We want our own robotic cleaner for in-ground pools, for home owners who now buy someone else's machine with our fittings. It has to find its own way round pools up to 6 x 12 m and 3 m deep, and scrub the floor, the walls and the waterline. It should cross a 12 m length in a minute and a half at most, and draw at least 14 m³ of water an hour through a clean filter. The filter has to hold 1 kg of dirt, or about 5 litres. Plan on 20,000 a year.

It runs from our existing poolside supply: 24 V DC, 180 W, which trips above 7.5 A. The floating cable is given too: 18 m long, 8 mm thick, two cores of 1.5 mm². For the carton, keep it within 470 mm wide, 510 mm long and 320 mm high, and under 9.5 kg without cable. People will lift it out full of water, and some will haul it up by the cable, so both must take 200 N. Most of the water should be gone within half a minute of lifting. It lives in chlorinated water and sun, and everything electrical must be IP68 at 3 m.

The owner must be able to empty the filter and clear a jammed pump without tools. With the machine closed, a child's finger, say 8 mm, must not reach the pump's rotor. We have our own moulding shop, toolroom and assembly lines, and I want the watertight parts closed and leak-tested on separate lines before they meet, so that one bad seal doesn't scrap a whole machine.

The designer's answer:

### Heavy in the hand, light on the wall

Two load cases decide most of the structure. Out of the pool, 200 N less some 80 N of machine leaves about 12 kg of water to carry. The hollow body holds more, by my estimate nearly 20 litres, so it must shed the rest while it rises. On a wall, the machine must press itself on harder than its weight pulls it down.

A skirt under the belly, 8 mm off the floor, throttles the incoming water. I estimate 17 N of suction there, or about 210 Pa over 0.08 m². The upward jet adds ρQ²/A = 1000 × 0.00444² / 0.0040 = 5 N at 16 m³/h. With an assumed friction of 0.6, 22 N holds 13 N. Four foam floats of 1.7 litres in all lift 1.7 × 0.95 × 9.81 = 16 N and leave about 5 N of weight. Without them the 21 N would slide down.

### A long motor in a low body

One propeller both filters and presses. It sits under the top outlet and draws water up through two belly intakes of 192 x 24 mm and a felt bag, so the water from the floor is filtered before it reaches the propeller. An 80 W motor drives it directly, without a gear or belt, but is 125 mm long.

With the motor above a level bag that ends at 185 mm, the outlet grille would end near 388 mm, over the 320 allowed. A flat bag under the motor, ending at 74 mm, would hold only about 3 litres. So the bag has two lobes, one on each side of the motor, and a saddle beneath it. It holds about 6 litres and the grille ends at 277 mm.

The propeller is 88.8 mm across with a 30 mm pitch, and runs about 1.3 mm from its duct. I estimate 0.26 N m with a dirty bag, against 0.27 N m rated. That is a thin margin on an estimate, so torque and motor heat must be measured before release, and the pitch or the motor changed if they are too high.

### Tracks rather than wheels

With 8 mm under the belly and axles 358 mm apart, four bare wheels would ground on a change of slope of 2 × atan(8/179) = 5°. A track still bears and drives between the axles. Two guide rollers a side, 185 mm apart, back its lower run.

Each track is a TPU loop with 80 drive teeth, stretched about 9 mm over its wheels for an estimated 36 N in each run. The wheels' discs run between two rows of teeth and keep the track on. The 72 N on an axle acts outboard of the frame and puts about 83 N on the axle bush, or 83/(30 × 15.8) = 0.18 MPa, which at 0.08 m/s is a seventh of the 0.1 MPa m/s or so that acetal bears even dry.

The brushes turn with the track wheels. Their EPDM fins reach 50 mm, 5 mm past the treads, and fold on the floor. At the 45 mm they fold to, they move at 0.24 m/s against the track's 0.21, and that slip does the scrubbing.

### Two drives inside the front brushes

Steering needs a motor for each track. In the body, each would need a shaft through the chassis and a train down to an axle 59 mm below the deck. The hollow front brushes have the room: a 36 mm gearmotor in a 43 mm can fits a bore of at least 54 mm. A thin support in the middle of the brush carries both cans.

A 16-tooth pinion turns a 48-tooth internal gear through two idlers. The gearmotor's 0.6 N m becomes 1.6 N m at the track after losses. On the floor, where the weight adds to the grip, each track slips at about 0.6 × 27/2 × 0.038 = 0.31 N m, so the rest is reserve for brushes, track bending and grit, and the motor should not stall. The board reverses when current rises or a leg's time is up. Each idler tooth carries 1.6/0.024/2 = 33 N, about 17 MPa at its root before shocks.

### Lifted by the tail, drained at the nose

The handle stands at the rear, so the machine hangs nose down and empties through a flap at the front. In use, pump suction holds the flap shut, and a light spring closes it otherwise. Behind it, 34 slots of about 5 mm keep the bag in. Their 1,200 mm² or so passes about 0.6 × 0.0012 × 2 = 1.4 l/s at 200 mm of head.

Hanging, 200 N acts 33 mm above the posts. That tips the feet and puts 200 × 33/12.2/4 = 135 N on each of four screws, about 1 MPa of shear round 10 mm of thread. The posts see under 3 MPa. Lifted level, each half of the bar bends at about 20 MPa, against some 45 at yield for ASA. Fingers have about 40 mm under the grip.

The cable has its own path: a toothed split clamp bears on the shell from below, so its plug never feels the pull.

### Sealed boxes that meet at plugs

One housing holds pump motor and board, and each track motor has its own can. All close on O-rings, with two pressure-rated lip seals on each shaft. Drive leads run through the centre support's neck to M8 sockets on the pump housing, and the cable ends in an M12 plug. Each unit can therefore be tested alone.

Full load is 4.5 + 2 × 0.9 = 6.3 A. The cable drops 18 × 2 × 0.0175/1.5 × 6.3 = 2.6 V. Current limits are 6.5 A for the pump and 1.5 A for each track, so the controller starts the pump first.

### Materials and moulds

At 20,000 a year the stiff plastics are injection moulded, with draft, even walls and ribs. ASA forms the sunlit body and chassis, PP the bumper and springy bottom lid, and glass-filled PP the sealed housings. Wheels, bushes and idlers are acetal, which runs in water. The shaft-seal seats are moulded small and then cut, because moulded bores scatter too much for a lip seal.

The pinion is sintered stainless steel, the brushes are pressed EPDM, and the floats are foamed in moulds. Bag panels are cut and sewn, and its hoops are bent wire. Motors, seals, O-rings, connectors and screws are bought.

### Assembly and access

The tested drives go up under the deck and the pump unit goes in from above. Nose floats, bumper and the completed top follow, and the cable is plugged in through the filter well. Rollers, side frames, wheels and tracks come next, and the lid with its bag closes the belly.

The owner unlatches that lid or twists off the grille by hand. Taking the shell off is a workshop job, because the running gear covers its screws.

### Check against the brief

- **Size:** met, 420 x 458 x 285 mm over tracks, brush tips and grip, against 470 x 510 x 320.
- **Mass:** to be weighed. The nominal figure is 7.7 kg and my tally of pieces is nearer 8.3 kg, against 9.5.
- **12 m in 90 s:** met on paper, about 65 s with the cable's voltage drop.
- **Flow of 14 m³/h:** to be tested with the rings under the propeller in place; I estimate 16 without them. Their openings of 3,800 mm² or so cost about 0.4 × 1000 × (0.00444/0.0038)²/2 = 270 Pa, which eats into that margin; if it falls under 14, the rings need thinner bars.
- **Dirt:** met for volume, about 6 litres. Lifted level and full to the outlet, the water presses on the lid with about 9,810 × 0.25 × 0.062 = 150 N. With 10 N of dirt, that puts 80 N on each of the two latches. They are 3 mm thick and bend at about 80 × 11.3/(36 × 3²/6) = 17 MPa, where 2.6 mm would see 23. Inside the hairpin's tight bend it is nearer 25, and PP yields at about 30. Ribs under the lid keep its plate beside them to about 14 MPa, against 32 for the bare plate. Each latch takes an estimated 5 N to open. Lid and latches are to be tested at 160 N, and the bend thickened if it gives.
- **Floor, walls, waterline and coverage:** to be tested. A dirty bag cuts flow to an estimated 11 m³/h and roughly halves the grip, so a bag full of sand will probably not climb. The owner therefore empties the bag before each run, and the controller does the walls and waterline first, while it is clean. The controller's program, for this and for the currents below, isn't in the model yet. Whether the buyer accepts that limit on climbing has still to be asked; if not, float and suction must grow. On a ridge sharper than 2 × atan(8/92.7) = 10° the belly can still touch between the guide rollers, so a third is needed in the middle.
- **Supply:** met at full load, 6.3 A and 151 W of the 7.5 A and 180 W. A jammed pump at its 6.5 A limit, with both tracks running, would draw 8.3 A and trip the supply. The controller therefore holds the sum of all three to about 7 A by throttling the pump, which leaves 0.5 A for errors in its readings; with both tracks at their limits the pump still gets about 7 − 2 × 1.5 = 4 A, a little under its normal 4.5 A.
- **200 N at handle and cable:** met by calculation at the handle; at the cable, the clamp's bite on the jacket is to be tested.
- **Draining in 30 s:** to be tested; the slots suggest it for most of the water. The handle is 131 mm behind the middle and about as far above the centre of mass, so the machine hangs at roughly 45°, and some water stays below the slots until it is tipped further.
- **IP68 at 3 m:** to be tested. The pump lid's floor sees about 0.5 × 0.03 × (78/2.5)² = 15 MPa.
- **Chlorinated water and sun:** not shown. ASA suits the sun, but the PP bumper needs a UV-stabilised grade. Chlorine attacks acetal and PA6, so wheels, bushes, idlers and propeller must be aged in it under load.
- **Finger guard:** met with the machine closed, 5.4 mm slots for an 8 mm finger. With the belly lid off, a hand could reach the propeller between four bare arms, so the duct has fixed rings under it, about 5.3 mm apart, and stands on four cups that hold its screws. Missed with the grille twisted off: the propeller can still run, or start as a jam comes free. A waterproof sensor on the duct must cut the pump whenever the grille is off. How its lead enters the sealed housing has to be worked out before release, and the model that follows doesn't have it.
- **Tool-free cleaning and separately tested units:** met, by two latches, a 17° twist and closed units that meet at plugs.
- **20,000 a year:** the processes suit it; not costed.

design.py (build123d, millimetres) builds the pieces and their assembly, and ends with product, the parts list, where each made piece names the folder of its shop programs. Its other words: bodies: what moves as one, the first standing still; joins: how the copies of a body hold; joints: a tree, each at 0 in the pose drawn; after: joints that move first; holds_by: the pair that keeps a setting, or hand, or load; lifted: off the floor for this move; stops: copies that meet at the end of a range; couples: gears, screws, belts and cables; rolls: how it runs on the floor; springs: their two ends; cables: drawn only; order: each copy with the way it comes from, and how far; show: about six seconds of the product at work; comes_out: pulls right out; along: threaded on before the wire is fixed; limbs: a latch, tab or flap that bends as part of its piece; yearly: how many are made in a year; spec: the ratings, loads, sizes and flows of such a product; turn: leaves its place by turning; drives: what moves each axis; tools: tool points with their payload. Part 1 of 3:

FILE: design.py
"""Tracked robotic pool cleaner: a motor in each half of the front brush, a propeller pump over a filter bag."""

import functools
import math
from bisect import bisect
from itertools import accumulate

from build123d import *


# x runs across, the flap end faces -y. Pieces on the roller axes are built about their own z, which is the distance from the middle plane.
SIDES = (-1, 1)  # right, left
DRAFT = 1.0
FINE_DRAFT = 0.6  # bores, bosses and running faces
SHUT_OFF = 4  # draft where steel shuts on steel
WALL = 2.5
COVE, SEAT_COVE, RIB_COVE = 1.3, 0.8, 0.6  # inside corners of the stiff mouldings: between walls, beside a piece that seats there, and at the roots of ribs
PLAY = 0.3  # on the diameter of water-lubricated bearings
SUPPORT_PLAY, NOSE_PLAY = 0.6, 0.5  # and of the wide ones inside the rollers, whose acetal journals swell in water
PILOT = {2.9: 2.3, 3.5: 2.8, 4.2: 3.4}  # thread-forming screws, ISO 7049
CLEAR = {2.9: 3.2, 3.5: 3.9, 4.2: 4.6}
WASHER_D, WASHER_T = 12, 1  # DIN 9021 M4
# Screws that enter a dry room: DIN 923, tight on the motor's steel, with an O-ring round the shoulder; the plastic bears no preload
SHOULDER_SCREW = {3: (4, 7, 1.8, 4.5), 5: (7, 11, 2.7, 7)}  # shoulder, head, height of the head, length of the thread
SCREW_CORD, MOTOR_WALL, RING_GROOVE = {3: 1.2, 5: 1.5}, 4, 0.77  # a groove is this share of its cord
SHOULDER_LENGTH = {3: 6, 5: MOTOR_WALL}  # as thick as the plastic under the head

# Rim of shell, bumper and chassis
RIM_X, RIM_Y, RIM_CORNER, RIM_BOW = 193, 219, 97, 1550
DECK_Z, SKIRT_INSET = 109, 6
CHASSIS_TOP, RIM_Z, LIP_Z = 128, 131, 140
SKIRT_NOTCH, SKIRT_NOTCH_Y = 15, 207  # in the middle of each end
BUMPER_LOW, BUMPER_HIGH, BUMPER_T, BUMPER_FLANGE = 121, 136, 3, 5.5  # the treads reach past its ribs, and meet a wall first
SHELL_GATE, GATE_POCKET = (13, 2), 0.8  # the shell is gated under its rim, over this width and depth, and the bumper has room for the vestige
RIB_D, RIB_LENGTH = 2.6, 10
END_RIBS, END_RIB_PITCH = 12, 14.6
ARROWS, ARROW_PITCH, ARROW = 6, 16.7, (6, 8.5, 0.8)  # on each side they point at a rib in the middle: length, height, relief
CORNER_RIB_ANGLES = (30, 40, 50)
SHELL_SCREWS = [(sx * x, sy * y) for sx in SIDES for sy in SIDES for x, y in ((70, 206.5), (181.5, 134))] + [(sx * 182.5, 0) for sx in SIDES]

# Shell
SHELL_WALL = 3
BURIED_Z = 188  # where collar and bosses start, inside the body
HOOD_BLEND, FOOT_BLEND, BEAD_BLEND = 15, 3, 5
BEAD_STEP, BEAD_Z, BEAD_R, BEAD_SLOPE = 1.5, 156, 20, 16
# rows of z, half width, front, rear, fullness
BODY = [(146, 175.5, -208.4, 205, 4.8), (160, 174, -206.9, 201.5, 4.8), (175, 171, -204.2, 195, 4.7), (187, 167, -199.5, 184, 4.6), (198, 162, -190.5, 165, 4.5), (205, 156, -177, 147, 4.4), (210, 146, -156, 124, 4.2), (214, 128, -122, 92, 4), (216, 100, -85, 60, 3.6)]
HOOD = [(152, 162, -191, 110, 3.8), (188, 159, -182, 96, 3.8), (206, 155, -174, 86, 3.8), (223, 148, -158, 76, 3.7), (239, 134, -139, 66, 3.5), (254, 112, -117, 54, 3.1), (263, 92, -98, 45, 2.7), (268, 78, -85, 39, 2.4)]
SHOULDER_Y, SHOULDER_HALF, SHOULDER_FOOT, SHOULDER_TOP = -12, 173, 148, 248.5
CREST_X, SHOULDER_X, SHOULDER_SLOPE = 155.5, 181, 25
AIR_HOLES, AIR_HOLE_D, AIR_HOLE_Y, AIR_HOLE_PITCH = 6, 3, -148, 42.4
FIN_AT, FIN_TOE, FIN_WIDTH, FIN_TOP = (87, -94), 5, 18, 275
FIN_SIDE = [(-68, 178), (-67, 211), (-26, FIN_TOP), (22, FIN_TOP), (76, 255), (78, 178)]
FIN_LEAN_IN, FIN_LEAN_OUT, FIN_NOSE_R, FIN_EDGE_R = 10, 3, 10, 4
CAP_LENGTH, CAP_WIDTH, CAP_HEIGHT, CAP_DIMPLES, CAP_DIMPLE_PITCH = 41, 12.5, 6, 4, 9
CAP_SLOT = (28, 4.4)
VENT_Y, VENT = -23.5, (6, 2)
PUMP_Y = -5
SEAT_Z, COLLAR_R, OUTLET_R = HOOD[-1][0], 72, 49.5
GRILLE_R, GRILLE_TOP, FIELD_R, FIELD_Z = 68, 277, 50, 275.5
SLOTS, SLOT_PITCH, SLOT_WIDTH, SLOT_R, GRILLE_BAR = 11, 8.4, 5.4, 46.5, 4
DIMPLES, DIMPLE_CIRCLE_R, DIMPLE_D = 12, 57.5, 11
# The grille twists off by hand, to clear the propeller: two bayonet hooks, each behind a pip on a springy bridge of the seat
HOOK_R, HOOK_T, HOOK_CATCH, HOOK_WIDTH, HOOK_Z, TWIST = 63, 2.4, 2, 16, 262, 17
DETENT, DETENT_R, BRIDGE = 0.35, 1.2, 1.6
SPIGOT_R, SPIGOT_Z, OUTLET_Z = 51.4, 267, 259
CABLE_AT, FUNNEL_Z, CABLE_BOSS_R, CABLE_D = (62, 66), 251, 17, 8
# The floating cable runs unbroken through the funnel. A split clamp bites its jacket, bears on the shell from below and is keyed in it
CABLE_HOLE_D, CLAMP_KEY, CLAMP_STEM_R, CLAMP_BARB, CLAMP_Z, CLAMP_TOP = 19, (3, 22), 8, 0.8, 218, FUNNEL_Z + 7.5
CLAMP_SCREW_Y, CLAMP_SCREW_Z, CLAMP_WING, CLAMP_BOSS_H = 9, (224, 236), 12.8, 8
CLAMP_RIBS, CLAMP_RIB_PITCH, CLAMP_BITE = 4, 5, 0.7
FUNNEL_FOOT_T, FUNNEL_BORE_R = 3.5, 10.2  # snapped over the clamp's barb
FUNNEL_TOP, FUNNEL_R, FUNNEL_RIBS, FUNNEL_RIB_PITCH = 284, 20.5, 6, 3.8
BADGE_AT, BADGE_TILT, BADGE_SIZE, BADGE_T = (-138.3, 238.3), 36.5, (73, 41), 2.6

# Floats: they leave about 5 N of weight under water, level between the axles, so that jet and suction can hold it on a wall
FLOAT_X, FLOAT_Y, FLOAT_SIZE, FLOAT_TOP, FLOAT_SCREW_Y = 152, -6, (28, 210, 100), 220, 48
NOSE_FLOAT_AT, NOSE_FLOAT_SIZE, NOSE_FLOAT_SCREW_X = (98, -152), (104, 62, 64), 25
FLOAT_POST_D, FLOAT_WEB = 8.4, 13

# Handle
HANDLE_Y, HANDLE_Z, HANDLE_ARC_R, HANDLE_HALF = 131, 268, 250, 103
HANDLE_WIDTH, HANDLE_DEPTH, HANDLE_EDGE_R = 26, 29, 7
GRIP_HALF, GRIP_T, GRIP_DIMPLES, GRIP_DIMPLE_STEP = 56, 2, 10, 2.4
GRIP_ROWS = {1: [(4.6, 19.7)], -1: [(17.8, 6.5), (15.7, 13.7), (10.5, 18.6)]}  # upper and lower half: the centres of the dimples, across and out
POST_X, POST_TOP = 74, 235
POST = [(184, 25, 24, 1), (211.5, 23, 22, 1), (216, 18.5, 17.5, 1), (POST_TOP, 15.5, 12.5, 0)]  # rows of z, half width, half depth, shift in y
HANDLE_BOSS_Z = -18
# Water enters through posts and feet, and the air leaves by the two highest dimples of the grip
HANDLE_PORTS, HANDLE_PORT_D, GRIP_VENT_D = [(sx * POST_X, sy * 6.5) for sx in SIDES for sy in SIDES], 3, 2
HANDLE_SCREWS = [(side * (POST_X + dx), HANDLE_Y) for side in SIDES for dx in (-6, 6)]

# Drain flap
FLAP_HALF, FLAP_REAR, FLAP_CORNER, FLAP_GAP, FLAP_SILL = 77, -174, 8, 0.45, 162
HINGE_Y, HINGE_Z, BARREL_D, FLAP_OPENS = -210, 165, 7, 45
LUG_X, LUG_T, HINGE_PIN, HINGE_PIN_HOLE = 84, 4.4, (3, 20), 2.95
HEEL, HEEL_AHEAD, BARREL_CELLS, CELL_PITCH, CELL_WEB = 5.6, 2.3, 10, 12.8, 1.8
SCREEN_SLOTS, SCREEN_PITCH, SCREEN_ROWS = 17, 8.4, ((-198, -191), (-188, -180))
SPRING_X, SPRING_WIRE, SPRING_R, SPRING_PITCH, SPRING_COILS, SPRING_PRELOAD = 74.4, 0.7, 2.55, 0.78, 7, -40
SPRING_LEGS, SPRING_LEAN = (15, 11.6), 19

# Tracks
TREAD_R, PITCH_R, WHEEL_TEETH, TRACK_TEETH = 45, 38, 20, 80
TOOTH_PITCH = math.tau * PITCH_R / WHEEL_TEETH
AXLE_Y = (TRACK_TEETH - WHEEL_TEETH) * TOOTH_PITCH / 4
TRACK_IN, TRACK_OUT, BAND_R, BAND_T = 178, 210, 35, 3
TREAD_CHAMFER_X, TOOTH_H, TRACK_SEAM_X = 202, 2, (TRACK_IN + TRACK_OUT) / 2
DRIVE_TOOTH_H, DISC_X, DISC_PLAY = 4.5, 198, 0.4  # each wheel's disc runs between the deep and the fine teeth, and guides the track both ways
TRACK_TIGHT = 1.4  # the wheels are this much larger than the loop's ends: 9 mm of stretch, 36 N in each run
PLATE_R, PLATE_OUT, PLATE_IN, PLATE_HOLE_D = 32.5, 209, 204.7, 9
GUIDE_AT = [(side * 92.7, -3.5) for side in SIDES]
PLATE_SCREWS = [GUIDE_AT[0], (0, -8), GUIDE_AT[1]]
PLATE_DRAINS = [(side * 146.5, -14) for side in SIDES]
PLATE_RIBS = (-24, -8, 10, 22)
STANDOFF_D, STANDOFF_X = 10, 195
WHEEL_IN, WHEEL_OUT, HEX_AF, HEX_CORNER, HEX_END = 179, 200.5, 22, 1.5, 194
FRAME_IN, FRAME_OUT, FRAME_R, FRAME_ARM_Y = 163, 177, 35, 174
FRAME_SCREWS, FRAME_SEAT_X = [(side * y, z) for side in SIDES for y, z in ((48, -17), (102, 24))], 173.3  # sunk, and driven from outside
FRAME_DOWELS, DOWEL_D = [(side * 30, 24) for side in SIDES], 4
JOURNAL_D, BUSH_D, BUSH_FLANGE_T, BUSH_KEY = 30, 34.5, 1.5, (3, 2.2, 6)

# Brush rollers. Their thin fins reach past the treads, and fold over under 2.5 N, so that the tracks carry the robot; they are drawn straight
BRUSH_R = 50
AXLE_Z = BRUSH_R
FLANGE_R, FLANGE_IN, FLANGE_OUT = 39, 158, 161
TUBE_IN, TUBE_R, TUBE_BORE_R, TUBE_MOUTH_D = 5.2, 30, 28, 56.3  # the mouth runs on the centre support's cup
CUP_X, CUP_DRAFT = 136, 0.8  # the hub's cup is pressed into the tube on this taper
TUBE_KEYS, KEY_WIDTH, KEY_LENGTH = 2, 12, 6
TUBE_GATE = (4, 0.9)  # a tube is gated on its outer end, over this width and depth, and the hub has room for the vestige
SLEEVE_T, FIN_ROWS, BLADE_LENGTH, BLADE_PITCH, BLADE_T = 2.5, 16, 26, 29.5, 0.85
STRETCH = 0.025  # a sleeve is made this much smaller than its tube
SUPPORT_R, SUPPORT_ARM, SUPPORT_T, SUPPORT_CUP_END, NECK_WIDTH = 36, 25, 4.7, 36, 24
SUPPORT_SCREWS, SUPPORT_BOSS_H, PLUG_WAY_D = [(side * 18, 7) for side in SIDES], 9.5, 17  # driven from above the deck
# Each roller floods and drains by a notch under its support and a port at the foot of the cup; its air leaves by the upper port and the neck. Holes in the hub rinse the gears
PORT_WIDTH, HUB_PORTS, HUB_PORT_R, HUB_PORT_D = 8, 4, 21.3, 3

# Track drives
MODULE, PINION_TEETH, RING_TEETH, BACKLASH, GEAR_WIDTH = 1, 16, 48, 0.2, 8
RING_WIDTH, TOOTH_LEAD = 7.5, 0.7  # the teeth are pointed where they slide into mesh
GEAR_X = FLANGE_IN - GEAR_WIDTH - 0.5
IDLER_AT = [(side * MODULE * PINION_TEETH, 0) for side in SIDES]
IDLER_PIN, IDLER_PIN_HEAD, IDLER_PIN_HOLE, IDLER_BORE = (3.98, 18), (6.4, 1.3), 3.95, 4.2
GEARMOTOR_D, GEARMOTOR_LENGTH, GEARMOTOR_FACE, GEARMOTOR_PILOT_D, GEARMOTOR_SHAFT = 36, 76, 130, 22, 30
GEARMOTOR_SCREWS = [(0, -14), (0, 14)]
SCREW_PAD, SCREW_PAD_X = (9, 10.6), GEARMOTOR_FACE + SHOULDER_LENGTH[3]  # pads under these screws keep their O-rings' recesses clear of the recess for the gearhead's pilot
SHAFT_D, SHAFT_FLAT = 8, 7
CLIP_X, CLIP = GEAR_X + GEAR_WIDTH + 0.1, (6, 12, 0.7)  # DIN 6799 6
SEAL_D, SEAL_T = 16, 7  # sizes of DIN 3760, 8 x 16 x 7
CAP_T, CAN_BORE_R, CAN_WALL, CAN_EAR_R = 3, 19.2, 2.2, 27.2
CAN_MOUTH, CAN_END = SUPPORT_CUP_END + CAP_T, GEAR_X - 0.3
CAN_SCREWS = [(24.4 * math.cos(a), 24.4 * math.sin(a)) for a in map(math.radians, (55, 180, 305))]  # uneven, so that the ports line up
CAN_RING, CAN_GLAND_AT = (38, 2), (3, 0)
NOSE_BUSH_X, NOSE_BUSH_R, NOSE_KEY = 138, 25.2, (3, 4)
GLAND_WASHER, GLAND_SQUEEZE, NUT_T = (12, 16, 1.5), 0.3, 3
LEAD_D = 4

# Pump
BOX_HALF, BOX_CORNER, BOX_Z, BOX_TOP, BOX_WALL = (44, 105), 24, 120, 154, 2.8
BOX_FLANGE, BOX_FLANGE_T, LID_FLANGE_T, TRAY_Z, BOX_CORD = 12, 4, 5, 105, 3
BOX_SCREWS = [(sx * x, sy * y) for sx in SIDES for sy in SIDES for x, y in ((51, 28), (51, 82), (20, 112))]
BOX_EARS = [(sx * 36, sy * 141) for sx in SIDES for sy in SIDES]
MOTOR_D, MOTOR_LENGTH, MOTOR_FACE, MOTOR_PILOT_D = 63, 125, 205, 25
MOTOR_SCREWS = [(20, 0), (0, 20), (-20, 0), (0, -20)]
TOWER_R, TOWER_TOP, DUCT_FOOT_Z = 35, MOTOR_FACE + MOTOR_WALL, 221
SUMP_Z, WIRE_WAY = MOTOR_FACE - MOTOR_LENGTH - 1, (9, 10)
DUCT_SCREWS = [(sx * 19.5, sy * 19.5) for sx in SIDES for sy in SIDES]
DUCT_R, DUCT_LIP_Z, DUCT_TOP = 45.5, 234, 265
# Fixed rings under the propeller, no wider apart than the grille's slots; the duct stands on cups, bored for the screws' heads
GUARD_T, GUARD_HUB, GUARD_RINGS, GUARD_BAR, GUARD_SPOKES, DUCT_CUP = 4, (5.5, 10), 4, 2.2, (8, 3), (7.6, 11.6)
PROP_R, PROP_Z, PROP_HEIGHT, PROP_HUB_R = 44.4, 241, 17, 7.5
PROP_BLADES, PROP_SWEEP, PROP_PITCH, PROP_EDGE = 3, 90, 30, 1
# from a blade's round nose to its thin tail: share of the radius, and thickness
BLADE = [(0.72, 1.1), (0.86, 2), (0.94, 2.5), (0.98, 2.6), (1, 2.6), (1, 2.4), (1, 2.2), (1, 2), (1, 1.8), (0.98, 1.5), (0.94, 1.3), (0.86, 1.1), (0.72, 1)]
PUMP_SHAFT_END = PROP_Z + PROP_HEIGHT - 0.05  # the washer seats on the steel
# Sealed sockets on the box, M12 and M8 to IEC 61076-2: panel thread, flange, diameter and length of the plug
CONNECTORS = {12: (16, 25, 15, 42), 8: (12, 21, 9.5, 32)}
SOCKET_SHANK, SOCKET_FLAT, SOCKET_CORD, SOCKET_HIGH, COUPLING = 8, 1, 2, 13, 7
SUPPLY_SOCKET_AT, DRIVE_SOCKETS_AT = (0, -62), [(side * 22, -84) for side in SIDES]
BOARD_SIZE, BOARD_T, BOARD_Y, BOARD_Z, BOARD_CORNER = (72, 60), 1.6, 67, 118, 16
BOARD_SCREWS = [(sx * 27, sy * 21.5) for sx in SIDES for sy in SIDES]
SUPPLY_PLUG_AT, PUMP_PLUG_AT, DRIVE_PLUGS_AT = (0, 82), (-2, 47), [(side * 24, 57) for side in SIDES]
# JST VH and XH, mated. The pump's VH has three ways with the middle one empty: in the supply's place it meets one pin only, and the supply's plug in its place likewise
POWER_PLUG, PUMP_PLUG, DRIVE_PLUG = (8, 9.5, 16.5), (12, 9.5, 16.5), (7.4, 5.8, 9.8)
POWER_PINS, PUMP_PINS, DRIVE_PINS, PIN_SHIFT = (3.96, 1.7), (7.92, 1.7), (2.5, 1), 0.5  # pitch and hole of each; they stand behind the plug's middle

# Filter well and bottom lid
CHASSIS_WALL, SCREW_SINK = 3, 3.3
WELL_HALF, WELL_CORNER, WELL_Z, WELL_COVE = (161, 124), 14, 20.5, 1  # the side frames stand beside this cove under the deck
LEDGE, LEDGE_H = 6, 4.4
SHELF_Z, THROAT_Z = WELL_Z + LEDGE_H, WELL_Z + 0.5
# The foam cord in the bag's hem is stretched over the lips of the lid's rim, and presses the felt outward against the throat of the well, whatever the latches' play
HEM_CORD, HEM_GAP, FELT_SQUEEZE = 6, 4.3, 0.2
HEM_LIP, HEM_LIP_Z = (40, 2.2), WELL_Z + HEM_CORD + 0.2
SKIRT_Z = 13  # the water squeezes in under the lid's skirt, and its suction holds the robot on a wall with about 17 N
BAG_HALF, BAG_CORNER, BAG_RIM_Z, BAG_T = (134, 114), 22, 44, 1
SADDLE_Z, LOBE_X, LOBE_Z, SADDLE_R, LOBE_R, HEM_Z = 74, 65, 185, 12, 20, WELL_Z + 0.3
INTAKE_Y, INTAKE, INTAKE_TOP = 62, (192, 24), 40
VALVE_Y, VALVE_T, VALVE_PIN_D, VALVE_OPENS, CRADLE_X = 80, 2.5, 4, 70, 107
VALVE_Z, VALVE_END_X, VALVE_END_PLAY = INTAKE_TOP + VALVE_T / 2, CRADLE_X + 4, 0.6
VALVE_SCREWS = [(sx * CRADLE_X, sy * (VALVE_Y + 6.8)) for sx in SIDES for sy in SIDES]
VALVE_SEAT_Z = VALVE_Z + VALVE_PIN_D / 2 + 0.3
HOOP_X, HOOP_HALF, HOOP_D, HOOP_R, HOOP_FOOT = 98, 102, 3, 30, 23
HOOP_SPLAY = 6  # degrees by which each leg is sprung into its socket
LATCH_ROOT_X, LATCH_WIDTH, LATCH_BEND_Z, LATCH_T, LATCH_CATCH, LATCH_OPENS = 140, 36, 58, 3, 1.5, 3.9
LATCH_BARB_Z, NICHE_WIDTH, NICHE_TOP = SHELF_Z + 0.25, LATCH_WIDTH + 2.6, 65


def lean(length, angle=FINE_DRAFT):
    """How far a drafted face moves in over this length."""
    return length * math.tan(math.radians(angle))


def lathe(points, mode=Mode.ADD, at=((0, 0),)):
    """Revolves a profile of (r, z) about upright axes; a third number is the radius of that corner."""
    profile = Face(Wire.make_polygon([(r, 0, z) for r, z, *_ in points]))
    for r, z, radius in (point for point in points if len(point) == 3):
        profile = profile.fillet_2d(radius, [profile.vertices().sort_by_distance((r, 0, z))[0]])
    add([Pos(x, y) * Solid.revolve(profile, 360, Axis.Z) for x, y in at], mode=mode)


def boss(d, root, tip, at=((0, 0),), mode=Mode.ADD, draft=FINE_DRAFT):
    """Round bosses or cores, d across at the tip and wider toward the root."""
    lathe([(0, root), (d / 2 + lean(abs(tip - root), draft), root), (d / 2, tip), (0, tip)], mode, at)


def bore(d, z0, z1, at=((0, 0),)):
    """Plain holes from z0 to z1."""
    boss(d, z0, z1, at, Mode.SUBTRACT, 0)


def pilot_profile(screw, mouth, floor):
    r, way = PILOT[screw] / 2 + lean(screw), math.copysign(1, floor - mouth)
    return [(0, mouth), (r + 0.4, mouth), (r, mouth + 0.4 * way), (r - lean(abs(floor - mouth)), floor), (0, floor)]


def pilot(screw, mouth, floor, at):
    """Pilot holes for a thread-forming screw, with a lead-in."""
    lathe(pilot_profile(screw, mouth, floor), Mode.SUBTRACT, at)


def shoulder_screw_holes(d, face, at):
    """Through the wall in front of a motor, each with the recess of its O-ring."""
    r, cord, top = SHOULDER_SCREW[d][0] / 2, SCREW_CORD[d], face + SHOULDER_LENGTH[d]
    recess, floor = r + RING_GROOVE * cord, top - 1.35 * cord
    lathe([(0, face), (r + 0.1, face), (r + 0.1, floor), (recess, floor), (recess, top - 0.3), (recess + 0.15, top), (0, top)], Mode.SUBTRACT, at)


def sector(r0, r1, z0, z1, start, end):
    """A part of a ring about z, between two angles."""
    section = Face(Wire.make_polygon([(r0, 0, z0), (r1, 0, z0), (r1, 0, z1), (r0, 0, z1)]))
    return Solid.revolve(section, end - start, Axis.Z).rotate(Axis.Z, start)


def block(size, root, tip, at=((0, 0),), mode=Mode.ADD, corner=0, draft=FINE_DRAFT):
    """Ribs, pads or pockets of this size at the root, narrower toward the tip."""
    with BuildPart(mode=Mode.PRIVATE) as one:
        with BuildSketch(Plane.XY.offset(root)):
            RectangleRounded(*size, corner) if corner else Rectangle(*size)
        extrude(amount=tip - root, taper=draft)
    add([Pos(x, y) * one.part for x, y in at], mode=mode)


def level(part, z):
    """The flat faces at this height."""
    return part.faces().filter_by(Plane.XY).filter_by_position(Axis.Z, z - 0.01, z + 0.01)


def outer_edges(part, z):
    return [edge for face in level(part, z) for edge in face.outer_wire().edges()]


def inner_edges(part, z):
    return [edge for face in level(part, z) for wire in face.inner_wires() for edge in wire.edges()]


def inside_corners(part):
    """The sharp edges at which two faces close in on a hollow."""
    normals = {}
    for face in part.faces():
        for edge in face.edges():
            normals.setdefault(edge, []).append(face.normal_at(edge @ 0.5))
    return [edge for edge, pair in normals.items() if pair[0].cross(pair[-1]).dot(edge % 0.5) < -0.5]


def axle(side, y=0):
    """The place of a piece that is built about a roller axis."""
    return Pos(0, y, AXLE_Z) * Rot(0, 0, 90 - 90 * side) * Plane.YZ.location


def rim_arcs():
    """The centre of the rim's corner arc, and the angle at which it meets the bowed end."""
    cx = RIM_X - RIM_CORNER
    turn = math.asin(cx / (RIM_BOW - RIM_CORNER))
    return cx, RIM_Y - RIM_BOW + (RIM_BOW - RIM_CORNER) * math.cos(turn), turn


def rim_outline(inset, z):
    """The plan of the rim: straight sides, round corners and bowed ends."""
    (cx, cy, turn), r = rim_arcs(), RIM_CORNER - inset
    tx, ty = cx + r * math.sin(turn), cy + r * math.cos(turn)
    with BuildSketch(Plane.XY.offset(z), mode=Mode.PRIVATE) as outline:
        with BuildLine():
            for k in SIDES:
                Line((k * (cx + r), -k * cy), (k * (cx + r), k * cy))
                RadiusArc((k * (cx + r), k * cy), (k * tx, k * ty), -r)
                ThreePointArc((k * tx, k * ty), (0, k * (RIM_Y - inset)), (-k * tx, k * ty))
                RadiusArc((-k * tx, k * ty), (-k * (cx + r), k * cy), -r)
        make_face()
    return outline.sketch


def rim_band(inset, z0, z1, inset1, mode=Mode.ADD):
    """The rim's plan from z0, drawing in to inset1 at z1."""
    extrude(rim_outline(inset, z0), z1 - z0, taper=math.degrees(math.atan2(inset1 - inset, abs(z1 - z0))), mode=mode)


# ---------------------------------------------------------------- shell


def eased(rows, count):
    """Rows at even steps, on curves that pass through the given ones and never overshoot them."""
    steps = [math.hypot(2 * (b[0] - a[0]), math.dist(a[1:4], b[1:4])) for a, b in zip(rows, rows[1:])]
    rates = [[(v - u) / h for u, v in zip(a, b)] for a, b, h in zip(rows, rows[1:], steps)]
    slopes = [rates[0], *([2 * p * q / (p + q) if p * q > 0 else 0 for p, q in zip(a, b)] for a, b in zip(rates, rates[1:])), rates[-1]]
    run, out = [0, *accumulate(steps)], []
    for i in range(count):
        s = i * run[-1] / (count - 1)
        k = min(bisect(run, s), len(steps)) - 1
        t, h = (s - run[k]) / steps[k], steps[k]
        out.append([(1 + 2 * t) * (1 - t) ** 2 * a + t * (1 - t) ** 2 * h * p + t * t * (3 - 2 * t) * b + t * t * (t - 1) * h * q for a, b, p, q in zip(rows[k], rows[k + 1], slopes[k], slopes[k + 1])])
    return out


def dome(rows, depth=0, sections=17, spokes=32):
    """A loft through the plans of rows, lying depth under their surface."""
    net = []
    for z, half, front, rear, full in eased(rows, sections):
        ways = [(-math.sin(math.tau * k / spokes), math.cos(math.tau * k / spokes)) for k in range(spokes)]
        reach = [(abs(c) ** full + abs(s) ** full) ** (-1 / full) for c, s in ways]
        net.append([Vector(half * r * c, (front + rear) / 2 + (rear - front) / 2 * r * s, z) for (c, s), r in zip(ways, reach)])
    rings = []
    for i, ring in enumerate(net):
        below, above = net[max(i - 1, 0)], net[min(i + 1, sections - 1)]
        points = [p - (ring[(k + 1) % spokes] - ring[k - 1]).cross(above[k] - below[k]).normalized() * depth for k, p in enumerate(ring)]
        if i in (0, sections - 1):
            points = [Vector(p.X, p.Y, ring[0].Z - depth) for p in points]
        rings.append(Wire([Edge.make_spline(points, periodic=True, parameters=list(range(spokes + 1)))]))
    return Solid.make_loft(rings)


def shoulder(depth=0, sections=25):
    """The arched hump over the left track: a full round flank, a crest, and a slope that runs in under the hood."""
    wires, foot, slope = [], SHOULDER_FOOT - 8 - depth, math.tan(math.radians(SHOULDER_SLOPE))
    for i in range(sections):
        arch = math.radians(4 + 172 * i / (sections - 1))
        along, rise = -math.cos(arch), math.sin(arch) ** 0.76
        top = SHOULDER_FOOT + (SHOULDER_TOP - SHOULDER_FOOT) * rise - depth
        crest = CREST_X - (10 + depth) * (1 - rise) ** 3
        wide = (SHOULDER_X - CREST_X - depth) * (0.12 + 0.88 * (1 - along**4) ** 0.8)
        high = top - foot
        fall = slope * min(1, 0.25 + rise)
        flank = [(crest + wide * a, foot + high * b) for a, b in ((1, 0), (0.95, 0.25), (0.87, 0.5), (0.75, 0.72), (0.56, 0.88), (0.29, 0.972), (0, 1))]
        inside = [(crest - run, top - drop * fall) for run, drop in ((7, 2.6), (15, 9.5), (25, 20), (35, 33))]
        inside += [(crest - 44 + depth, inside[-1][1] - 0.3 * (inside[-1][1] - foot)), (crest - 52 + depth, foot)]
        points = [Vector(x, SHOULDER_Y + (SHOULDER_HALF - depth) * along, z) for x, z in flank + inside]
        wires.append(Wire([Edge.make_spline(points, parameters=[0, 1.5, 3, 4.3, 5.3, 6.1, 6.8, 7.5, 8.3, 9.3, 10.4, 12.2, 15]), Edge.make_line(points[-1], points[0])]))
    return Solid.make_loft(wires)


def bead(depth=0):
    """The rounded skirt and the lip under it."""
    with BuildPart() as part:
        start, knee = RIM_Z - depth, BEAD_Z - 0.8 * depth
        rim_band(BEAD_STEP + depth - lean(LIP_Z - start, 3), start, knee, BEAD_STEP + depth + lean(knee - LIP_Z, 3))
        extrude(part.faces().sort_by(Axis.Z)[-1], 7, taper=90 - BEAD_SLOPE)
        fillet(part.edges().filter_by_position(Axis.Z, knee - 0.01, knee + 0.01), BEAD_R - depth)
        if not depth:
            rim_band(0, RIM_Z, LIP_Z, 0.3)
            chamfer(part.faces().filter_by(Plane.XY).sort_by(Axis.Z)[1].outer_wire().edges(), 0.7)
    return part.part


def fin_place(side):
    return Pos(side * FIN_AT[0], FIN_AT[1]) * Rot(0, 0, -side * FIN_TOE)


def fin(depth=0):
    """The left fin, in its place on the shell."""
    foot = FIN_SIDE[0][1] - 10
    with BuildPart() as part:
        with BuildSketch(Plane.YZ) as side:
            Polygon(*FIN_SIDE[::-1], align=None)
            if depth:
                offset(amount=-depth, kind=Kind.INTERSECTION)
            fillet(side.vertices().group_by(Axis.Y)[-1].sort_by(Axis.X)[0], FIN_NOSE_R - depth)
            fillet(side.vertices().group_by(Axis.Y)[-1].sort_by(Axis.X)[-1], 2 * FIN_NOSE_R - depth)
        extrude(amount=40, both=True)
        with BuildSketch(Plane.XZ):
            half, high = FIN_WIDTH / 2 - depth, FIN_TOP + 10
            Polygon((-half - lean(FIN_TOP - foot, FIN_LEAN_IN), foot), (half + lean(FIN_TOP - foot, FIN_LEAN_OUT), foot), (half - lean(10, FIN_LEAN_OUT), high), (-half + lean(10, FIN_LEAN_IN), high), align=None)
        extrude(amount=80, both=True, mode=Mode.INTERSECT)
        fillet([e for e in part.edges() if e.bounding_box().min.Z > FIN_SIDE[1][1] - 5 and e.bounding_box().size.Y > 1], FIN_EDGE_R - depth * 0.8)
    return fin_place(1) * part.part


def handle_post(depth=0):
    with BuildPart() as part:
        for z, half_x, half_y, shift in POST:
            with BuildSketch(Plane((POST_X, HANDLE_Y + shift, z - depth * (0.4 if z < POST_TOP else 1)))):
                Ellipse(half_x - depth, half_y - depth)
        loft(ruled=True)
    return part.part


def pair(left):
    return [left, left.mirror(Plane.YZ)]


def skin(depth=0):
    """The shell's outer body; with a depth, the room under it."""
    with BuildPart() as part:
        add(dome(BODY, depth))
        for solids, radius in (([dome(HOOD, depth)], HOOD_BLEND), (pair(fin(depth)), FOOT_BLEND), (pair(handle_post(depth)), FOOT_BLEND), ([bead(depth)], BEAD_BLEND)):
            add(solids)
            if radius > depth:
                fillet(part.edges(Select.NEW), radius + depth)
        add(pair(shoulder(depth)))
        lathe([(0, BURIED_Z), (COLLAR_R + 6 - depth, BURIED_Z), (COLLAR_R + 3.5 - depth, SEAT_Z - 9 - depth / 3), (COLLAR_R - 1.5 - depth / 2, SEAT_Z - depth), (0, SEAT_Z - depth)], at=[(0, PUMP_Y)])
        boss(2 * (CABLE_BOSS_R - depth), BURIED_Z, FUNNEL_Z - depth, [CABLE_AT], draft=4)
    return part.part


def flap_plan(grow, root, tip, draft=0):
    """The flap's outline seen from above, drawn from root to tip."""
    with BuildPart() as part:
        with BuildSketch(Plane.XY.offset(root)) as plan:
            with BuildLine():
                half, rear = FLAP_HALF + grow, FLAP_REAR + grow
                Polyline((-half + 1.5, rear + 2), (-half - 1, -RIM_Y - 6), (half + 1, -RIM_Y - 6), (half - 1.5, rear + 2))
                ThreePointArc((half - 1.5, rear + 2), (0, rear - 1.5), (-half + 1.5, rear + 2))
            make_face()
            fillet(plan.vertices().group_by(Axis.Y)[-1], FLAP_CORNER + grow)
        extrude(amount=tip - root, dir=(0, 0, 1), taper=-draft)
    return part.part


def hinge_lug():
    with BuildPart() as part:
        with BuildSketch(Plane.YZ) as side:
            Polygon((HINGE_Y - 5.5, HINGE_Z - 15), (HINGE_Y + 6.5, HINGE_Z - 5.5), (HINGE_Y + 8, HINGE_Z + 5), (HINGE_Y - 5, HINGE_Z + 5), align=None)
            fillet(side.vertices().group_by(Axis.Y)[-1].sort_by(Axis.X)[0], 2.5)
        extrude(amount=LUG_T, both=True)
        block((LUG_T + 0.2, 40), HINGE_Z - 17, HINGE_Z + 13, [(0, HINGE_Y)], Mode.INTERSECT)
    return part.part


def badge_plane():
    return Plane(Pos(0, *BADGE_AT) * Rot(BADGE_TILT, 0, 0))


@functools.cache
def shell_outside():
    """All that the shell shows, as one solid, with the flap's recess."""
    with BuildPart() as part:
        add(skin())
        add(flap_plan(FLAP_GAP, FLAP_SILL, SEAT_Z, FINE_DRAFT).cut(dome(BODY, SHELL_WALL)), mode=Mode.SUBTRACT)
        add([Pos(side * LUG_X, 0) * hinge_lug() for side in SIDES])
        with BuildSketch(badge_plane()):
            Ellipse(BADGE_SIZE[0] / 2 + 0.3, BADGE_SIZE[1] / 2 + 1.6)
        extrude(amount=8, dir=(0, 0, 1), mode=Mode.SUBTRACT)
        boss(2 * SPIGOT_R + 0.4, SEAT_Z + 1, SPIGOT_Z - 0.2, [(0, PUMP_Y)], Mode.SUBTRACT)  # centres the grille
    return part.part


@functools.cache
def shell_room():
    """The room under the shell, less its screen, collar and bosses."""
    with BuildPart() as part:
        add(skin(SHELL_WALL))
        add(flap_plan(SHELL_WALL, FLAP_SILL - WALL, FLAP_SILL + 49, FINE_DRAFT).cut(dome(BODY, SHELL_WALL + WALL)), mode=Mode.SUBTRACT)
        lathe([(OUTLET_R, SEAT_Z), (OUTLET_R + 0.1, OUTLET_Z + 1), (OUTLET_R + 0.8, OUTLET_Z), (OUTLET_R + 2.2, OUTLET_Z), (OUTLET_R + 2.4, SEAT_Z)], Mode.SUBTRACT, [(0, PUMP_Y)])
        with BuildPart(mode=Mode.SUBTRACT):
            boss(8, BURIED_Z, RIM_Z, SHELL_SCREWS)
            pilot(3.5, RIM_Z, BURIED_Z, SHELL_SCREWS)
        with BuildPart(mode=Mode.SUBTRACT):
            boss(FLOAT_POST_D, SHOULDER_TOP, FLOAT_TOP - FLOAT_WEB, float_screws())
            for rib in ((18, 2), (2, 18)):
                block(rib, SHOULDER_TOP, FLOAT_TOP, float_screws())
            pilot(4.2, FLOAT_TOP - FLOAT_WEB, SHOULDER_TOP, float_screws())
    return part.part


def float_screws():
    return [(sx * FLOAT_X, FLOAT_Y + sy * FLOAT_SCREW_Y) for sx in SIDES for sy in SIDES]


def bayonet_slots():
    """For each hook of the grille: its track with the pip, its way in, and the slit that frees the bridge."""
    half, low, high = math.degrees(math.asin(HOOK_WIDTH / 2 / HOOK_R)), SEAT_Z - SHELL_WALL - 1, SEAT_Z + 1
    inner, outer, end = HOOK_R - 0.3, HOOK_R + HOOK_T + 0.25, half + 0.3
    pip = Vector(HOOK_R + DETENT - DETENT_R, 0).rotate(Axis.Z, half + 1)
    with BuildPart() as part:
        add(sector(inner, outer, low, high, -end, TWIST + end))
        add(sector(inner, outer + HOOK_CATCH, low, high, TWIST - end, TWIST + end))
        bore(2 * DETENT_R, low, high, [(pip.X, pip.Y)])
        add(sector(inner - 2 * BRIDGE, inner - BRIDGE, low, high, -end, TWIST + end))
    return [Pos(0, PUMP_Y) * Rot(0, 0, turn) * part.part for turn in (0, 180)]


@functools.cache
def shell_openings():
    """Outlet, air holes, vents, screen slots and screw holes."""
    with BuildPart() as part:
        boss(2 * OUTLET_R - 0.6, SEAT_Z + 1, SEAT_Z - 4, [(0, PUMP_Y)])
        boss(AIR_HOLE_D, BURIED_Z + 20, SEAT_Z, [(side * CREST_X, AIR_HOLE_Y + k * AIR_HOLE_PITCH) for side in SIDES for k in range(AIR_HOLES)], draft=0)
        add(bayonet_slots())
        boss(CLEAR[4.2], POST_TOP - 4, POST_TOP + 1, HANDLE_SCREWS, draft=0)
        boss(HANDLE_PORT_D, POST_TOP - 4, POST_TOP + 1, [(x, y + HANDLE_Y) for x, y in HANDLE_PORTS], draft=0)
        boss(CABLE_HOLE_D, FUNNEL_Z + 1, FUNNEL_Z - 4, [CABLE_AT])  # the cable's plug passes it
        block([size + 0.3 for size in CLAMP_KEY], FUNNEL_Z + 1, FUNNEL_Z - 4, [CABLE_AT])
        with BuildSketch(*[Plane(fin_place(side) * Pos(0, 0, FIN_TOP + 1)) for side in SIDES]):
            SlotOverall(*CAP_SLOT, rotation=90)
            with Locations((0, VENT_Y)):
                Rectangle(*VENT)
        extrude(amount=-7)
        for front, rear in SCREEN_ROWS:
            block((SCREEN_PITCH - 3, rear - front), FLAP_SILL + 46, FLAP_SILL + 11, [((k - (SCREEN_SLOTS - 1) / 2) * SCREEN_PITCH, (front + rear) / 2) for k in range(SCREEN_SLOTS)])
    return part.part


def hinge_pin_holes(length=2 * LUG_T):
    return [Solid.make_cylinder(HINGE_PIN_HOLE / 2, length, Plane((side * (LUG_X - LUG_T), HINGE_Y, HINGE_Z), z_dir=(side, 0, 0))) for side in SIDES]


@functools.cache
def make_shell():
    with BuildPart() as part:
        add(shell_outside())
        add(shell_room(), mode=Mode.SUBTRACT)
        add(shell_openings(), mode=Mode.SUBTRACT)
        add(hinge_pin_holes(), mode=Mode.SUBTRACT)
    return part.part


@functools.cache
def make_flap():
    left = SPRING_X - 1
    with BuildPart() as part:
        add(dome(BODY))
        add(flap_plan(0, HINGE_Z, SEAT_Z), mode=Mode.INTERSECT)
        add(dome(BODY, SHELL_WALL - 0.06), mode=Mode.SUBTRACT)
        with BuildSketch(Plane.YZ.offset(-LUG_X + LUG_T / 2 + 0.5)):
            with Locations((HINGE_Y, HINGE_Z)):
                Circle(BARREL_D / 2)
        extrude(amount=left + LUG_X - LUG_T / 2 - 0.5)
        with BuildSketch(Plane.YZ.offset(-FLAP_HALF)):
            with Locations((HINGE_Y + 4, HINGE_Z + WALL / 2)):
                Rectangle(4, WALL)
        extrude(amount=left + FLAP_HALF - 0.5)
        block((4 * CELL_PITCH + CELL_WEB, 2.2), HINGE_Z, HINGE_Z - HEEL, [(0, HINGE_Y - HEEL_AHEAD)])  # stops the flap on the skirt
        cells = [((k - (BARREL_CELLS - 1) / 2) * CELL_PITCH, HINGE_Y) for k in range(BARREL_CELLS)]
        block((CELL_PITCH - CELL_WEB, 2.2), HINGE_Z - BARREL_D, HINGE_Z - 0.5, cells, Mode.SUBTRACT, 0.9)
        add(flap_pin_holes(), mode=Mode.SUBTRACT)
    return part.part


def flap_pin_holes():
    inner = LUG_X + LUG_T / 2 - HINGE_PIN[1] - 0.8
    r = (HINGE_PIN[0] + 0.1) / 2
    return [Solid.make_cone(r, r + lean(60), 60, Plane((side * inner, HINGE_Y, HINGE_Z), z_dir=(side, 0, 0))) for side in SIDES]


def spring_path():
    """Leg on the flap, coils and leg on the skirt, about the hinge pin as z: local x is up, local y is to the front."""
    coil = Edge.make_helix(SPRING_PITCH, SPRING_COILS * SPRING_PITCH, SPRING_R, lefthand=True).rotate(Axis.Z, -90 - SPRING_LEAN)
    way = Vector(-1, 0).rotate(Axis.Z, -SPRING_LEAN)
    return [Edge.make_line(coil @ 0 - way * SPRING_LEGS[0], coil @ 0), coil, Edge.make_line(coil @ 1, coil @ 1 + way * SPRING_LEGS[1])]


def spring_place():
    return Plane((SPRING_X + 0.8, HINGE_Y, HINGE_Z), x_dir=(0, 0, 1), z_dir=(1, 0, 0)).location


def make_flap_spring():
    path = spring_path()
    with BuildPart() as part:
        with BuildSketch(Plane(path[0] @ 0, z_dir=path[0] % 0)):
            Circle(SPRING_WIRE / 2)
        sweep(path=Wire(path), is_frenet=True)
    return part.part


def grille_hook():
    outer, under, root = HOOK_R + HOOK_T, SEAT_Z - SHELL_WALL - 0.15, SEAT_Z + 4.5
    with BuildPart() as part:
        lathe([(HOOK_R - lean(root - HOOK_Z), root), (HOOK_R, HOOK_Z + 0.5), (HOOK_R + 0.5, HOOK_Z), (outer + HOOK_CATCH - 0.5, HOOK_Z), (outer + HOOK_CATCH, HOOK_Z + 0.5), (outer + HOOK_CATCH, under), (outer, under), (outer, root - 1)])
        block((20, HOOK_WIDTH), root, HOOK_Z, [(HOOK_R, 0)], Mode.INTERSECT)
        with BuildSketch(Plane.YZ.offset(HOOK_R)) as ramp:
            Polygon((-HOOK_WIDTH / 2, under - 0.8), (2.5 - HOOK_WIDTH / 2, under), (-HOOK_WIDTH / 2, under), align=None)
        add(extrude(ramp.sketch, 10, mode=Mode.PRIVATE).cut(Solid.make_cylinder(outer, SEAT_Z)), mode=Mode.SUBTRACT)
    return part.part


def make_grille():
    with BuildPart() as part:
        with BuildSketch(Plane.XZ) as section:
            with BuildLine():
                Polyline((FIELD_R + 1, GRILLE_TOP), (FIELD_R - 0.5, FIELD_Z), (0, FIELD_Z), (0, FIELD_Z - WALL), (FIELD_R + 1, FIELD_Z - WALL), (FIELD_R + 2.5, GRILLE_TOP - 3))
                ThreePointArc((FIELD_R + 2.5, GRILLE_TOP - 3), (GRILLE_R - 8, GRILLE_TOP - 4.6), (GRILLE_R - 3, SEAT_Z + 1.5))
                Polyline((GRILLE_R - 3, SEAT_Z + 1.5), (GRILLE_R - 2.6, SEAT_Z), (GRILLE_R, SEAT_Z), (GRILLE_R - 0.1, SEAT_Z + 3))
                ThreePointArc((GRILLE_R - 0.1, SEAT_Z + 3), (GRILLE_R - 7.5, GRILLE_TOP - 1.7), (FIELD_R + 1, GRILLE_TOP))
            make_face()
            fillet([v for v in section.vertices() if abs(v.Y - GRILLE_TOP) < 0.01 or abs(v.Y - SEAT_Z - 3) < 0.01], 1.5)
        revolve(axis=Axis.Z)
        with Locations((0, 0, GRILLE_TOP + 7.6)):
            with PolarLocations(DIMPLE_CIRCLE_R + 1.6, DIMPLES, 180 / DIMPLES):
                Sphere(0.9 * DIMPLE_D, rotation=(0, 90, 0), mode=Mode.SUBTRACT)
        with BuildSketch(Plane.XY.offset(FIELD_Z + 0.1)):
            for k in range(SLOTS):
                y = (k - (SLOTS - 1) / 2) * SLOT_PITCH
                reach = math.sqrt(SLOT_R**2 - y**2)
                with Locations([(side * (reach + GRILLE_BAR / 2) / 2, y) for side in SIDES]):
                    SlotOverall(reach - GRILLE_BAR / 2, SLOT_WIDTH)
        extrude(amount=-WALL - 0.2, taper=2, mode=Mode.SUBTRACT)
        lathe([(SPIGOT_R - 1.8, FIELD_Z - 1), (SPIGOT_R - 1.7, SPIGOT_Z), (SPIGOT_R - 0.4, SPIGOT_Z), (SPIGOT_R, SPIGOT_Z + 0.4), (SPIGOT_R + 0.1, FIELD_Z - 1)])
        add([Rot(0, 0, turn) * grille_hook() for turn in (0, 180)])
    return part.part


def make_fin_cap():
    with BuildPart() as part:
        with BuildSketch():
            SlotOverall(CAP_LENGTH, CAP_WIDTH, rotation=90)
        extrude(amount=CAP_HEIGHT, taper=5)
        fillet(part.edges().group_by(Axis.Z)[-1], 2)
        with Locations((0, 0, CAP_HEIGHT + 3)):
            with GridLocations(0, CAP_DIMPLE_PITCH, 1, CAP_DIMPLES):
                Sphere(4.4, rotation=(0, -90, 0), mode=Mode.SUBTRACT)
        with BuildSketch():  # the stem and its barb
            SlotOverall(CAP_SLOT[0] - 0.1, CAP_SLOT[1] - 0.1, rotation=90)
        extrude(amount=-SHELL_WALL - 0.05)
        with BuildSketch(Plane.XY.offset(-SHELL_WALL - 0.05)):
            SlotOverall(CAP_SLOT[0] + 1, CAP_SLOT[1] + 1, rotation=90)
        extrude(amount=-2.5, taper=20)
        block((2, CAP_SLOT[0] - 4), -SHELL_WALL - 3, CAP_HEIGHT / 3, mode=Mode.SUBTRACT, corner=0.8)
    return part.part


def make_badge():
    with BuildPart() as part:
        with BuildSketch():
            Ellipse(BADGE_SIZE[0] / 2, BADGE_SIZE[1] / 2)
        extrude(amount=BADGE_T)
        fillet(part.edges().group_by(Axis.Z)[-1], 1.8)
    return part.part


def make_funnel():
    high, bore_r, grip_r = FUNNEL_TOP - FUNNEL_Z, FUNNEL_BORE_R, CLAMP_STEM_R - 0.1
    flare = lambda z: 12.5 + (FUNNEL_R - 14) * (z / high) ** 2.4
    with BuildPart() as part:
        with BuildSketch(Plane.XZ):
            with BuildLine():
                steps = [high - 3 - k * FUNNEL_RIB_PITCH for k in range(FUNNEL_RIBS + 1)]
                for upper, lower in zip(steps, steps[1:]):
                    ThreePointArc((flare(upper), upper), (flare((upper + lower) / 2) + 0.7, (upper + lower) / 2), (flare(lower), lower))
                Polyline((flare(steps[-1]), steps[-1]), (12.3, 0), (grip_r + 0.8, 0), (grip_r, 0.8), (grip_r, FUNNEL_FOOT_T), (bore_r, FUNNEL_FOOT_T), (bore_r + 0.1, 10))
                ThreePointArc((bore_r + 0.1, 10), (flare(22) - 2.6, 22), (FUNNEL_R - 2.4, high - 0.6))
                ThreePointArc((FUNNEL_R - 2.4, high - 0.6), (FUNNEL_R - 0.8, high), (FUNNEL_R, high - 1.4))
                Line((FUNNEL_R, high - 1.4), (flare(steps[0]), steps[0]))
            make_face()
        revolve(axis=Axis.Z)
    return part.part


def make_cable_clamp():
    """One of two like halves, which the screws draw shut on the jacket; its mouth is a bell."""
    r, seat, barb = CABLE_D / 2, FUNNEL_Z - SHELL_WALL, FUNNEL_Z + FUNNEL_FOOT_T
    neck = CABLE_HOLE_D / 2 - 0.15
    ribs = [point for k in reversed(range(CLAMP_RIBS)) for z in [CLAMP_Z + 4.5 + k * CLAMP_RIB_PITCH] for point in ((r, z + 1), (r - CLAMP_BITE, z + 0.4), (r - CLAMP_BITE, z - 0.4), (r, z - 1))]
    with BuildPart() as part:
        with BuildSketch(Plane.YZ):
            with Locations((0, (CLAMP_Z + seat - 1) / 2)):
                Rectangle(2 * CLAMP_WING, seat - 1 - CLAMP_Z)
        extrude(amount=WALL)
        lathe([(0, CLAMP_Z), (r + WALL, CLAMP_Z), (r + WALL, seat - 5), (r + WALL + 1, seat - WALL), (CLAMP_WING - 0.2, seat - WALL + 0.2), (CLAMP_WING - 0.2, seat), (neck, seat), (neck, FUNNEL_Z - 0.8), (neck - 0.5, FUNNEL_Z - 0.3),
               (CLAMP_STEM_R, FUNNEL_Z - 0.2), (CLAMP_STEM_R, barb), (CLAMP_STEM_R + CLAMP_BARB, barb), (CLAMP_STEM_R + CLAMP_BARB, barb + 0.8), (CLAMP_STEM_R - 0.2, CLAMP_TOP), (0, CLAMP_TOP)])
        block(CLAMP_KEY, seat, FUNNEL_Z - 0.3, draft=3)
        lathe([(0, CLAMP_TOP), (r + 2.9, CLAMP_TOP), (r + 2.1, barb), (r + 1.9, seat), (r + 0.6, seat - 4), (r, seat - 8), *ribs, (r, CLAMP_Z + 1), (r + 0.8, CLAMP_Z), (0, CLAMP_Z)], Mode.SUBTRACT)
        split(bisect_by=Plane.YZ)
        with BuildPart(mode=Mode.PRIVATE) as bosses:
            boss(6, 0, CLAMP_BOSS_H, [(CLAMP_SCREW_Y, z) for z in CLAMP_SCREW_Z])
        with BuildPart(mode=Mode.PRIVATE) as holes:
            lathe(pilot_profile(2.9, 0, CLAMP_BOSS_H), at=[(CLAMP_SCREW_Y, z) for z in CLAMP_SCREW_Z])
            boss(CLEAR[2.9], WALL, 0, [(-CLAMP_SCREW_Y, z) for z in CLAMP_SCREW_Z])
        add(Plane.YZ * bosses.part)
        add(Plane.YZ * holes.part, mode=Mode.SUBTRACT)
    return part.part


# ---------------------------------------------------------------- handle, built about the middle of its arch


def handle_core(grow=0):
    """All that lies inside the arc on which the two halves meet."""
    return Solid.make_cylinder(HANDLE_ARC_R + grow, 200, Plane((0, -100, -HANDLE_ARC_R), x_dir=(0, 0, -1), z_dir=(0, 1, 0)))

def handle_bar(grow=0, half=HANDLE_HALF):
    """The arched bar, grown all round, with drafted ends."""
    w, d, end = HANDLE_WIDTH / 2 + grow, HANDLE_DEPTH / 2 + grow, half + grow
    waist = math.sqrt(HANDLE_ARC_R**2 - end**2) - HANDLE_ARC_R
    with BuildPart() as part:
        with BuildSketch(Plane(Pos(0, 0, -HANDLE_ARC_R) * Rot(0, -30, 0) * Pos(0, 0, HANDLE_ARC_R) * Plane.YZ.location)) as section:
            Polygon((w, 0), (w - lean(d, 4), d), (-w + lean(d, 4), d), (-w, 0), (-w + lean(d, 4), -d), (w - lean(d, 4), -d), align=None)
            fillet([v for v in section.vertices() if abs(v.Y) > 1], HANDLE_EDGE_R + grow)
        revolve(axis=Axis((0, 0, -HANDLE_ARC_R), (0, 1, 0)), revolution_arc=60)
        with BuildSketch(Plane.XZ):
            up, down = (lean(50, 2), lean(50, 2)) if half < HANDLE_HALF else (lean(50, 3), lean(50, 24))
            Polygon((end, waist), (end - up, waist + 50), (up - end, waist + 50), (-end, waist), (down - end, waist - 50), (end - down, waist - 50), align=None)
        extrude(amount=30, both=True, mode=Mode.INTERSECT)
    return part.part


def handle_screws():
    return [(x, y - HANDLE_Y) for x, y in HANDLE_SCREWS]


def handle_feet(grow, floor):
    with BuildPart() as part:
        for side in SIDES:
            for z, more in ((floor, 0), (-12, 0.4)):
                with BuildSketch(Plane((side * POST_X, 0, z))):
                    Ellipse(POST[-1][1] + 2.5 + grow + more, HANDLE_WIDTH / 2 - 0.8 + grow + more)
            loft()
        add(handle_core(-1), mode=Mode.INTERSECT)
    return part.part


@functools.cache
def make_handle_lower():
    foot = POST_TOP - HANDLE_Z
    with BuildPart() as part:
        add(handle_bar())
        add(handle_core(1.5), mode=Mode.INTERSECT)
        add(handle_bar(1).cut(handle_bar(-1.3), handle_core()), mode=Mode.SUBTRACT)  # the tongue
        add(handle_feet(0, foot))
        with BuildPart(mode=Mode.SUBTRACT) as room:
            add(handle_bar(-WALL))
            fillet([edge for edge in room.edges() if abs(edge.center().X) > POST_X], COVE)
        add(handle_feet(-WALL, foot + WALL), mode=Mode.SUBTRACT)
        boss(8.4, foot + WALL, HANDLE_BOSS_Z, handle_screws())
        fillet(outer_edges(part, foot + WALL) + inner_edges(part, foot + WALL), COVE)
        boss(CLEAR[4.2], foot, HANDLE_BOSS_Z, handle_screws(), Mode.SUBTRACT)
        bore(HANDLE_PORT_D, foot, foot + WALL, HANDLE_PORTS)
    return part.part


def grip_vents():
    across, out = GRIP_ROWS[1][0]
    return [(-side * lean(HANDLE_ARC_R + out, GRIP_DIMPLE_STEP / 4), side * across) for side in SIDES]


@functools.cache
def make_handle_upper():
    with BuildPart() as part:
        add(handle_bar())
        add(handle_core(), mode=Mode.SUBTRACT)
        add(handle_bar(-WALL), mode=Mode.SUBTRACT)
        add(handle_bar(-1.2) & handle_core(1.7), mode=Mode.SUBTRACT)  # the rebate
        with BuildPart():
            boss(8.4, HANDLE_DEPTH, HANDLE_BOSS_Z, handle_screws())
            add(handle_core(HANDLE_DEPTH / 2 - 1.2), mode=Mode.INTERSECT)
            pilot(4.2, HANDLE_BOSS_Z, HANDLE_DEPTH, handle_screws())
        bore(GRIP_VENT_D, 0, HANDLE_DEPTH, grip_vents())
    return part.part


def grip_half(way):
    """The soft grip on the upper (1) or lower (-1) half, with its staggered rows of dimples."""
    with BuildPart() as part:
        add(handle_bar(GRIP_T, GRIP_HALF - GRIP_T))
        add(handle_core(), mode=Mode.SUBTRACT if way > 0 else Mode.INTERSECT)
        add(handle_bar(), mode=Mode.SUBTRACT)
        for row, (across, out) in enumerate(GRIP_ROWS[way]):
            for side in SIDES:
                turns = [(k - (GRIP_DIMPLES - 1) / 2 + side * (-1) ** row / 4) * GRIP_DIMPLE_STEP for k in range(GRIP_DIMPLES)]
                with Locations([Pos(0, 0, -HANDLE_ARC_R) * Rot(0, turn, 0) * Pos(0, side * across, HANDLE_ARC_R + way * out) for turn in turns]):
                    Sphere(4, rotation=(0, 90, 0) if way > 0 else (0, -90, 0), mode=Mode.SUBTRACT)
        if way > 0:
            bore(GRIP_VENT_D, 0, HANDLE_DEPTH, grip_vents())
    return part.part


def make_grip_upper():
    return grip_half(1)


def make_grip_lower():
    return grip_half(-1)


def make_float():
    foot, web = FLOAT_TOP - FLOAT_SIZE[2], FLOAT_TOP - FLOAT_WEB
    holes = [(0, side * FLOAT_SCREW_Y) for side in SIDES]
    with BuildPart() as part:
        block(FLOAT_SIZE[:2], foot, FLOAT_TOP, corner=8, draft=DRAFT)
        fillet(part.edges().group_by(Axis.Z)[-1], 6)
        boss(FLOAT_POST_D + 0.3, FLOAT_TOP, web, holes, Mode.SUBTRACT, DRAFT)
        boss(WASHER_D + 1, foot, web, holes, Mode.SUBTRACT, DRAFT)
    return part.part


def make_nose_float():
    holes = [(side * NOSE_FLOAT_SCREW_X, 0) for side in SIDES]
    with BuildPart() as part:
        block(NOSE_FLOAT_SIZE[:2], 0, NOSE_FLOAT_SIZE[2], corner=21, draft=DRAFT)
        fillet(part.edges().group_by(Axis.Z)[-1], 6)
        boss(FLOAT_POST_D + 0.3, 0, FLOAT_WEB, holes, Mode.SUBTRACT, DRAFT)
        boss(WASHER_D + 1, NOSE_FLOAT_SIZE[2], FLOAT_WEB, holes, Mode.SUBTRACT, DRAFT)
    return part.part


def nose_float_screws():
    return [(sx * NOSE_FLOAT_AT[0] + side * NOSE_FLOAT_SCREW_X, NOSE_FLOAT_AT[1]) for sx in SIDES for side in SIDES]


# ---------------------------------------------------------------- bumper and chassis


def bumper_ribs():
    """Where the small upright ribs stand: on both ends, both sides and the four corners."""
    (cx, cy, _), out = rim_arcs(), BUMPER_T - 0.6
    ends = [(k - (END_RIBS - 1) / 2) * END_RIB_PITCH for k in range(END_RIBS)]
    spots = [(x, side * (RIM_Y - RIM_BOW + math.sqrt((RIM_BOW + out) ** 2 - x * x))) for x in ends for side in SIDES]
    spots += [(side * (RIM_X + out), 0) for side in SIDES]
    return spots + [(sx * (cx + (RIM_CORNER + out) * math.cos(a)), sy * (cy + (RIM_CORNER + out) * math.sin(a))) for a in map(math.radians, CORNER_RIB_ANGLES) for sx in SIDES for sy in SIDES]


def make_bumper():
    crown = (CHASSIS_TOP + RIM_Z) / 2
    with BuildPart() as rib:
        with BuildSketch(Plane.XZ):
            SlotOverall(RIB_LENGTH, RIB_D, rotation=90)
            split(bisect_by=Plane.YZ)
        revolve(axis=Axis.Z)
    with BuildPart() as arrows:
        with BuildSketch(Plane.YZ.offset(RIM_X + BUMPER_T - 0.6)):
            with Locations([(k * ARROW_PITCH, crown) for k in range(1, ARROWS + 1)]):
                Polygon((0, -ARROW[1] / 2), (0, ARROW[1] / 2), (-ARROW[0], 0), align=None)
        extrude(amount=ARROW[2] + 0.6, taper=15)
        mirror(about=Plane.XZ)
        mirror(about=Plane.YZ)
    with BuildPart() as part:
        rim_band(-BUMPER_T, crown, BUMPER_HIGH, 0.6 - BUMPER_T)
        rim_band(-BUMPER_T, crown, BUMPER_LOW, 0.8 - BUMPER_T)
        fillet([e for z in (0, -1) for e in part.edges().group_by(Axis.Z)[z]], 1.4)
        rim_band(-0.25, BUMPER_HIGH, RIM_Z, -0.1, Mode.SUBTRACT)
        rim_band(-0.25, BUMPER_LOW, CHASSIS_TOP, -0.1, Mode.SUBTRACT)
        rim_band(BUMPER_FLANGE, CHASSIS_TOP, RIM_Z, BUMPER_FLANGE + 0.1, Mode.SUBTRACT)  # clamped between shell and chassis
        block((SHELL_GATE[1] + 1, SHELL_GATE[0] + 4), RIM_Z, RIM_Z - GATE_POCKET, [(side * (RIM_X - SHELL_GATE[1] / 2 - 0.45), 0) for side in SIDES], Mode.SUBTRACT, 0.5, DRAFT)
        block((1.3, SHELL_GATE[0] + 4), BUMPER_LOW, CHASSIS_TOP, [(side * (RIM_X + 0.1), 0) for side in SIDES], Mode.SUBTRACT, 0.5)  # likewise for the gate on the chassis' edge
        add([Pos(x, y, crown) * rib.part for x, y in bumper_ribs()])
        add(arrows.part)
    return part.part


def well_face(z):
    """The outside of the filter well's side wall at this height."""
    return WELL_HALF[0] + lean(z - WELL_Z)
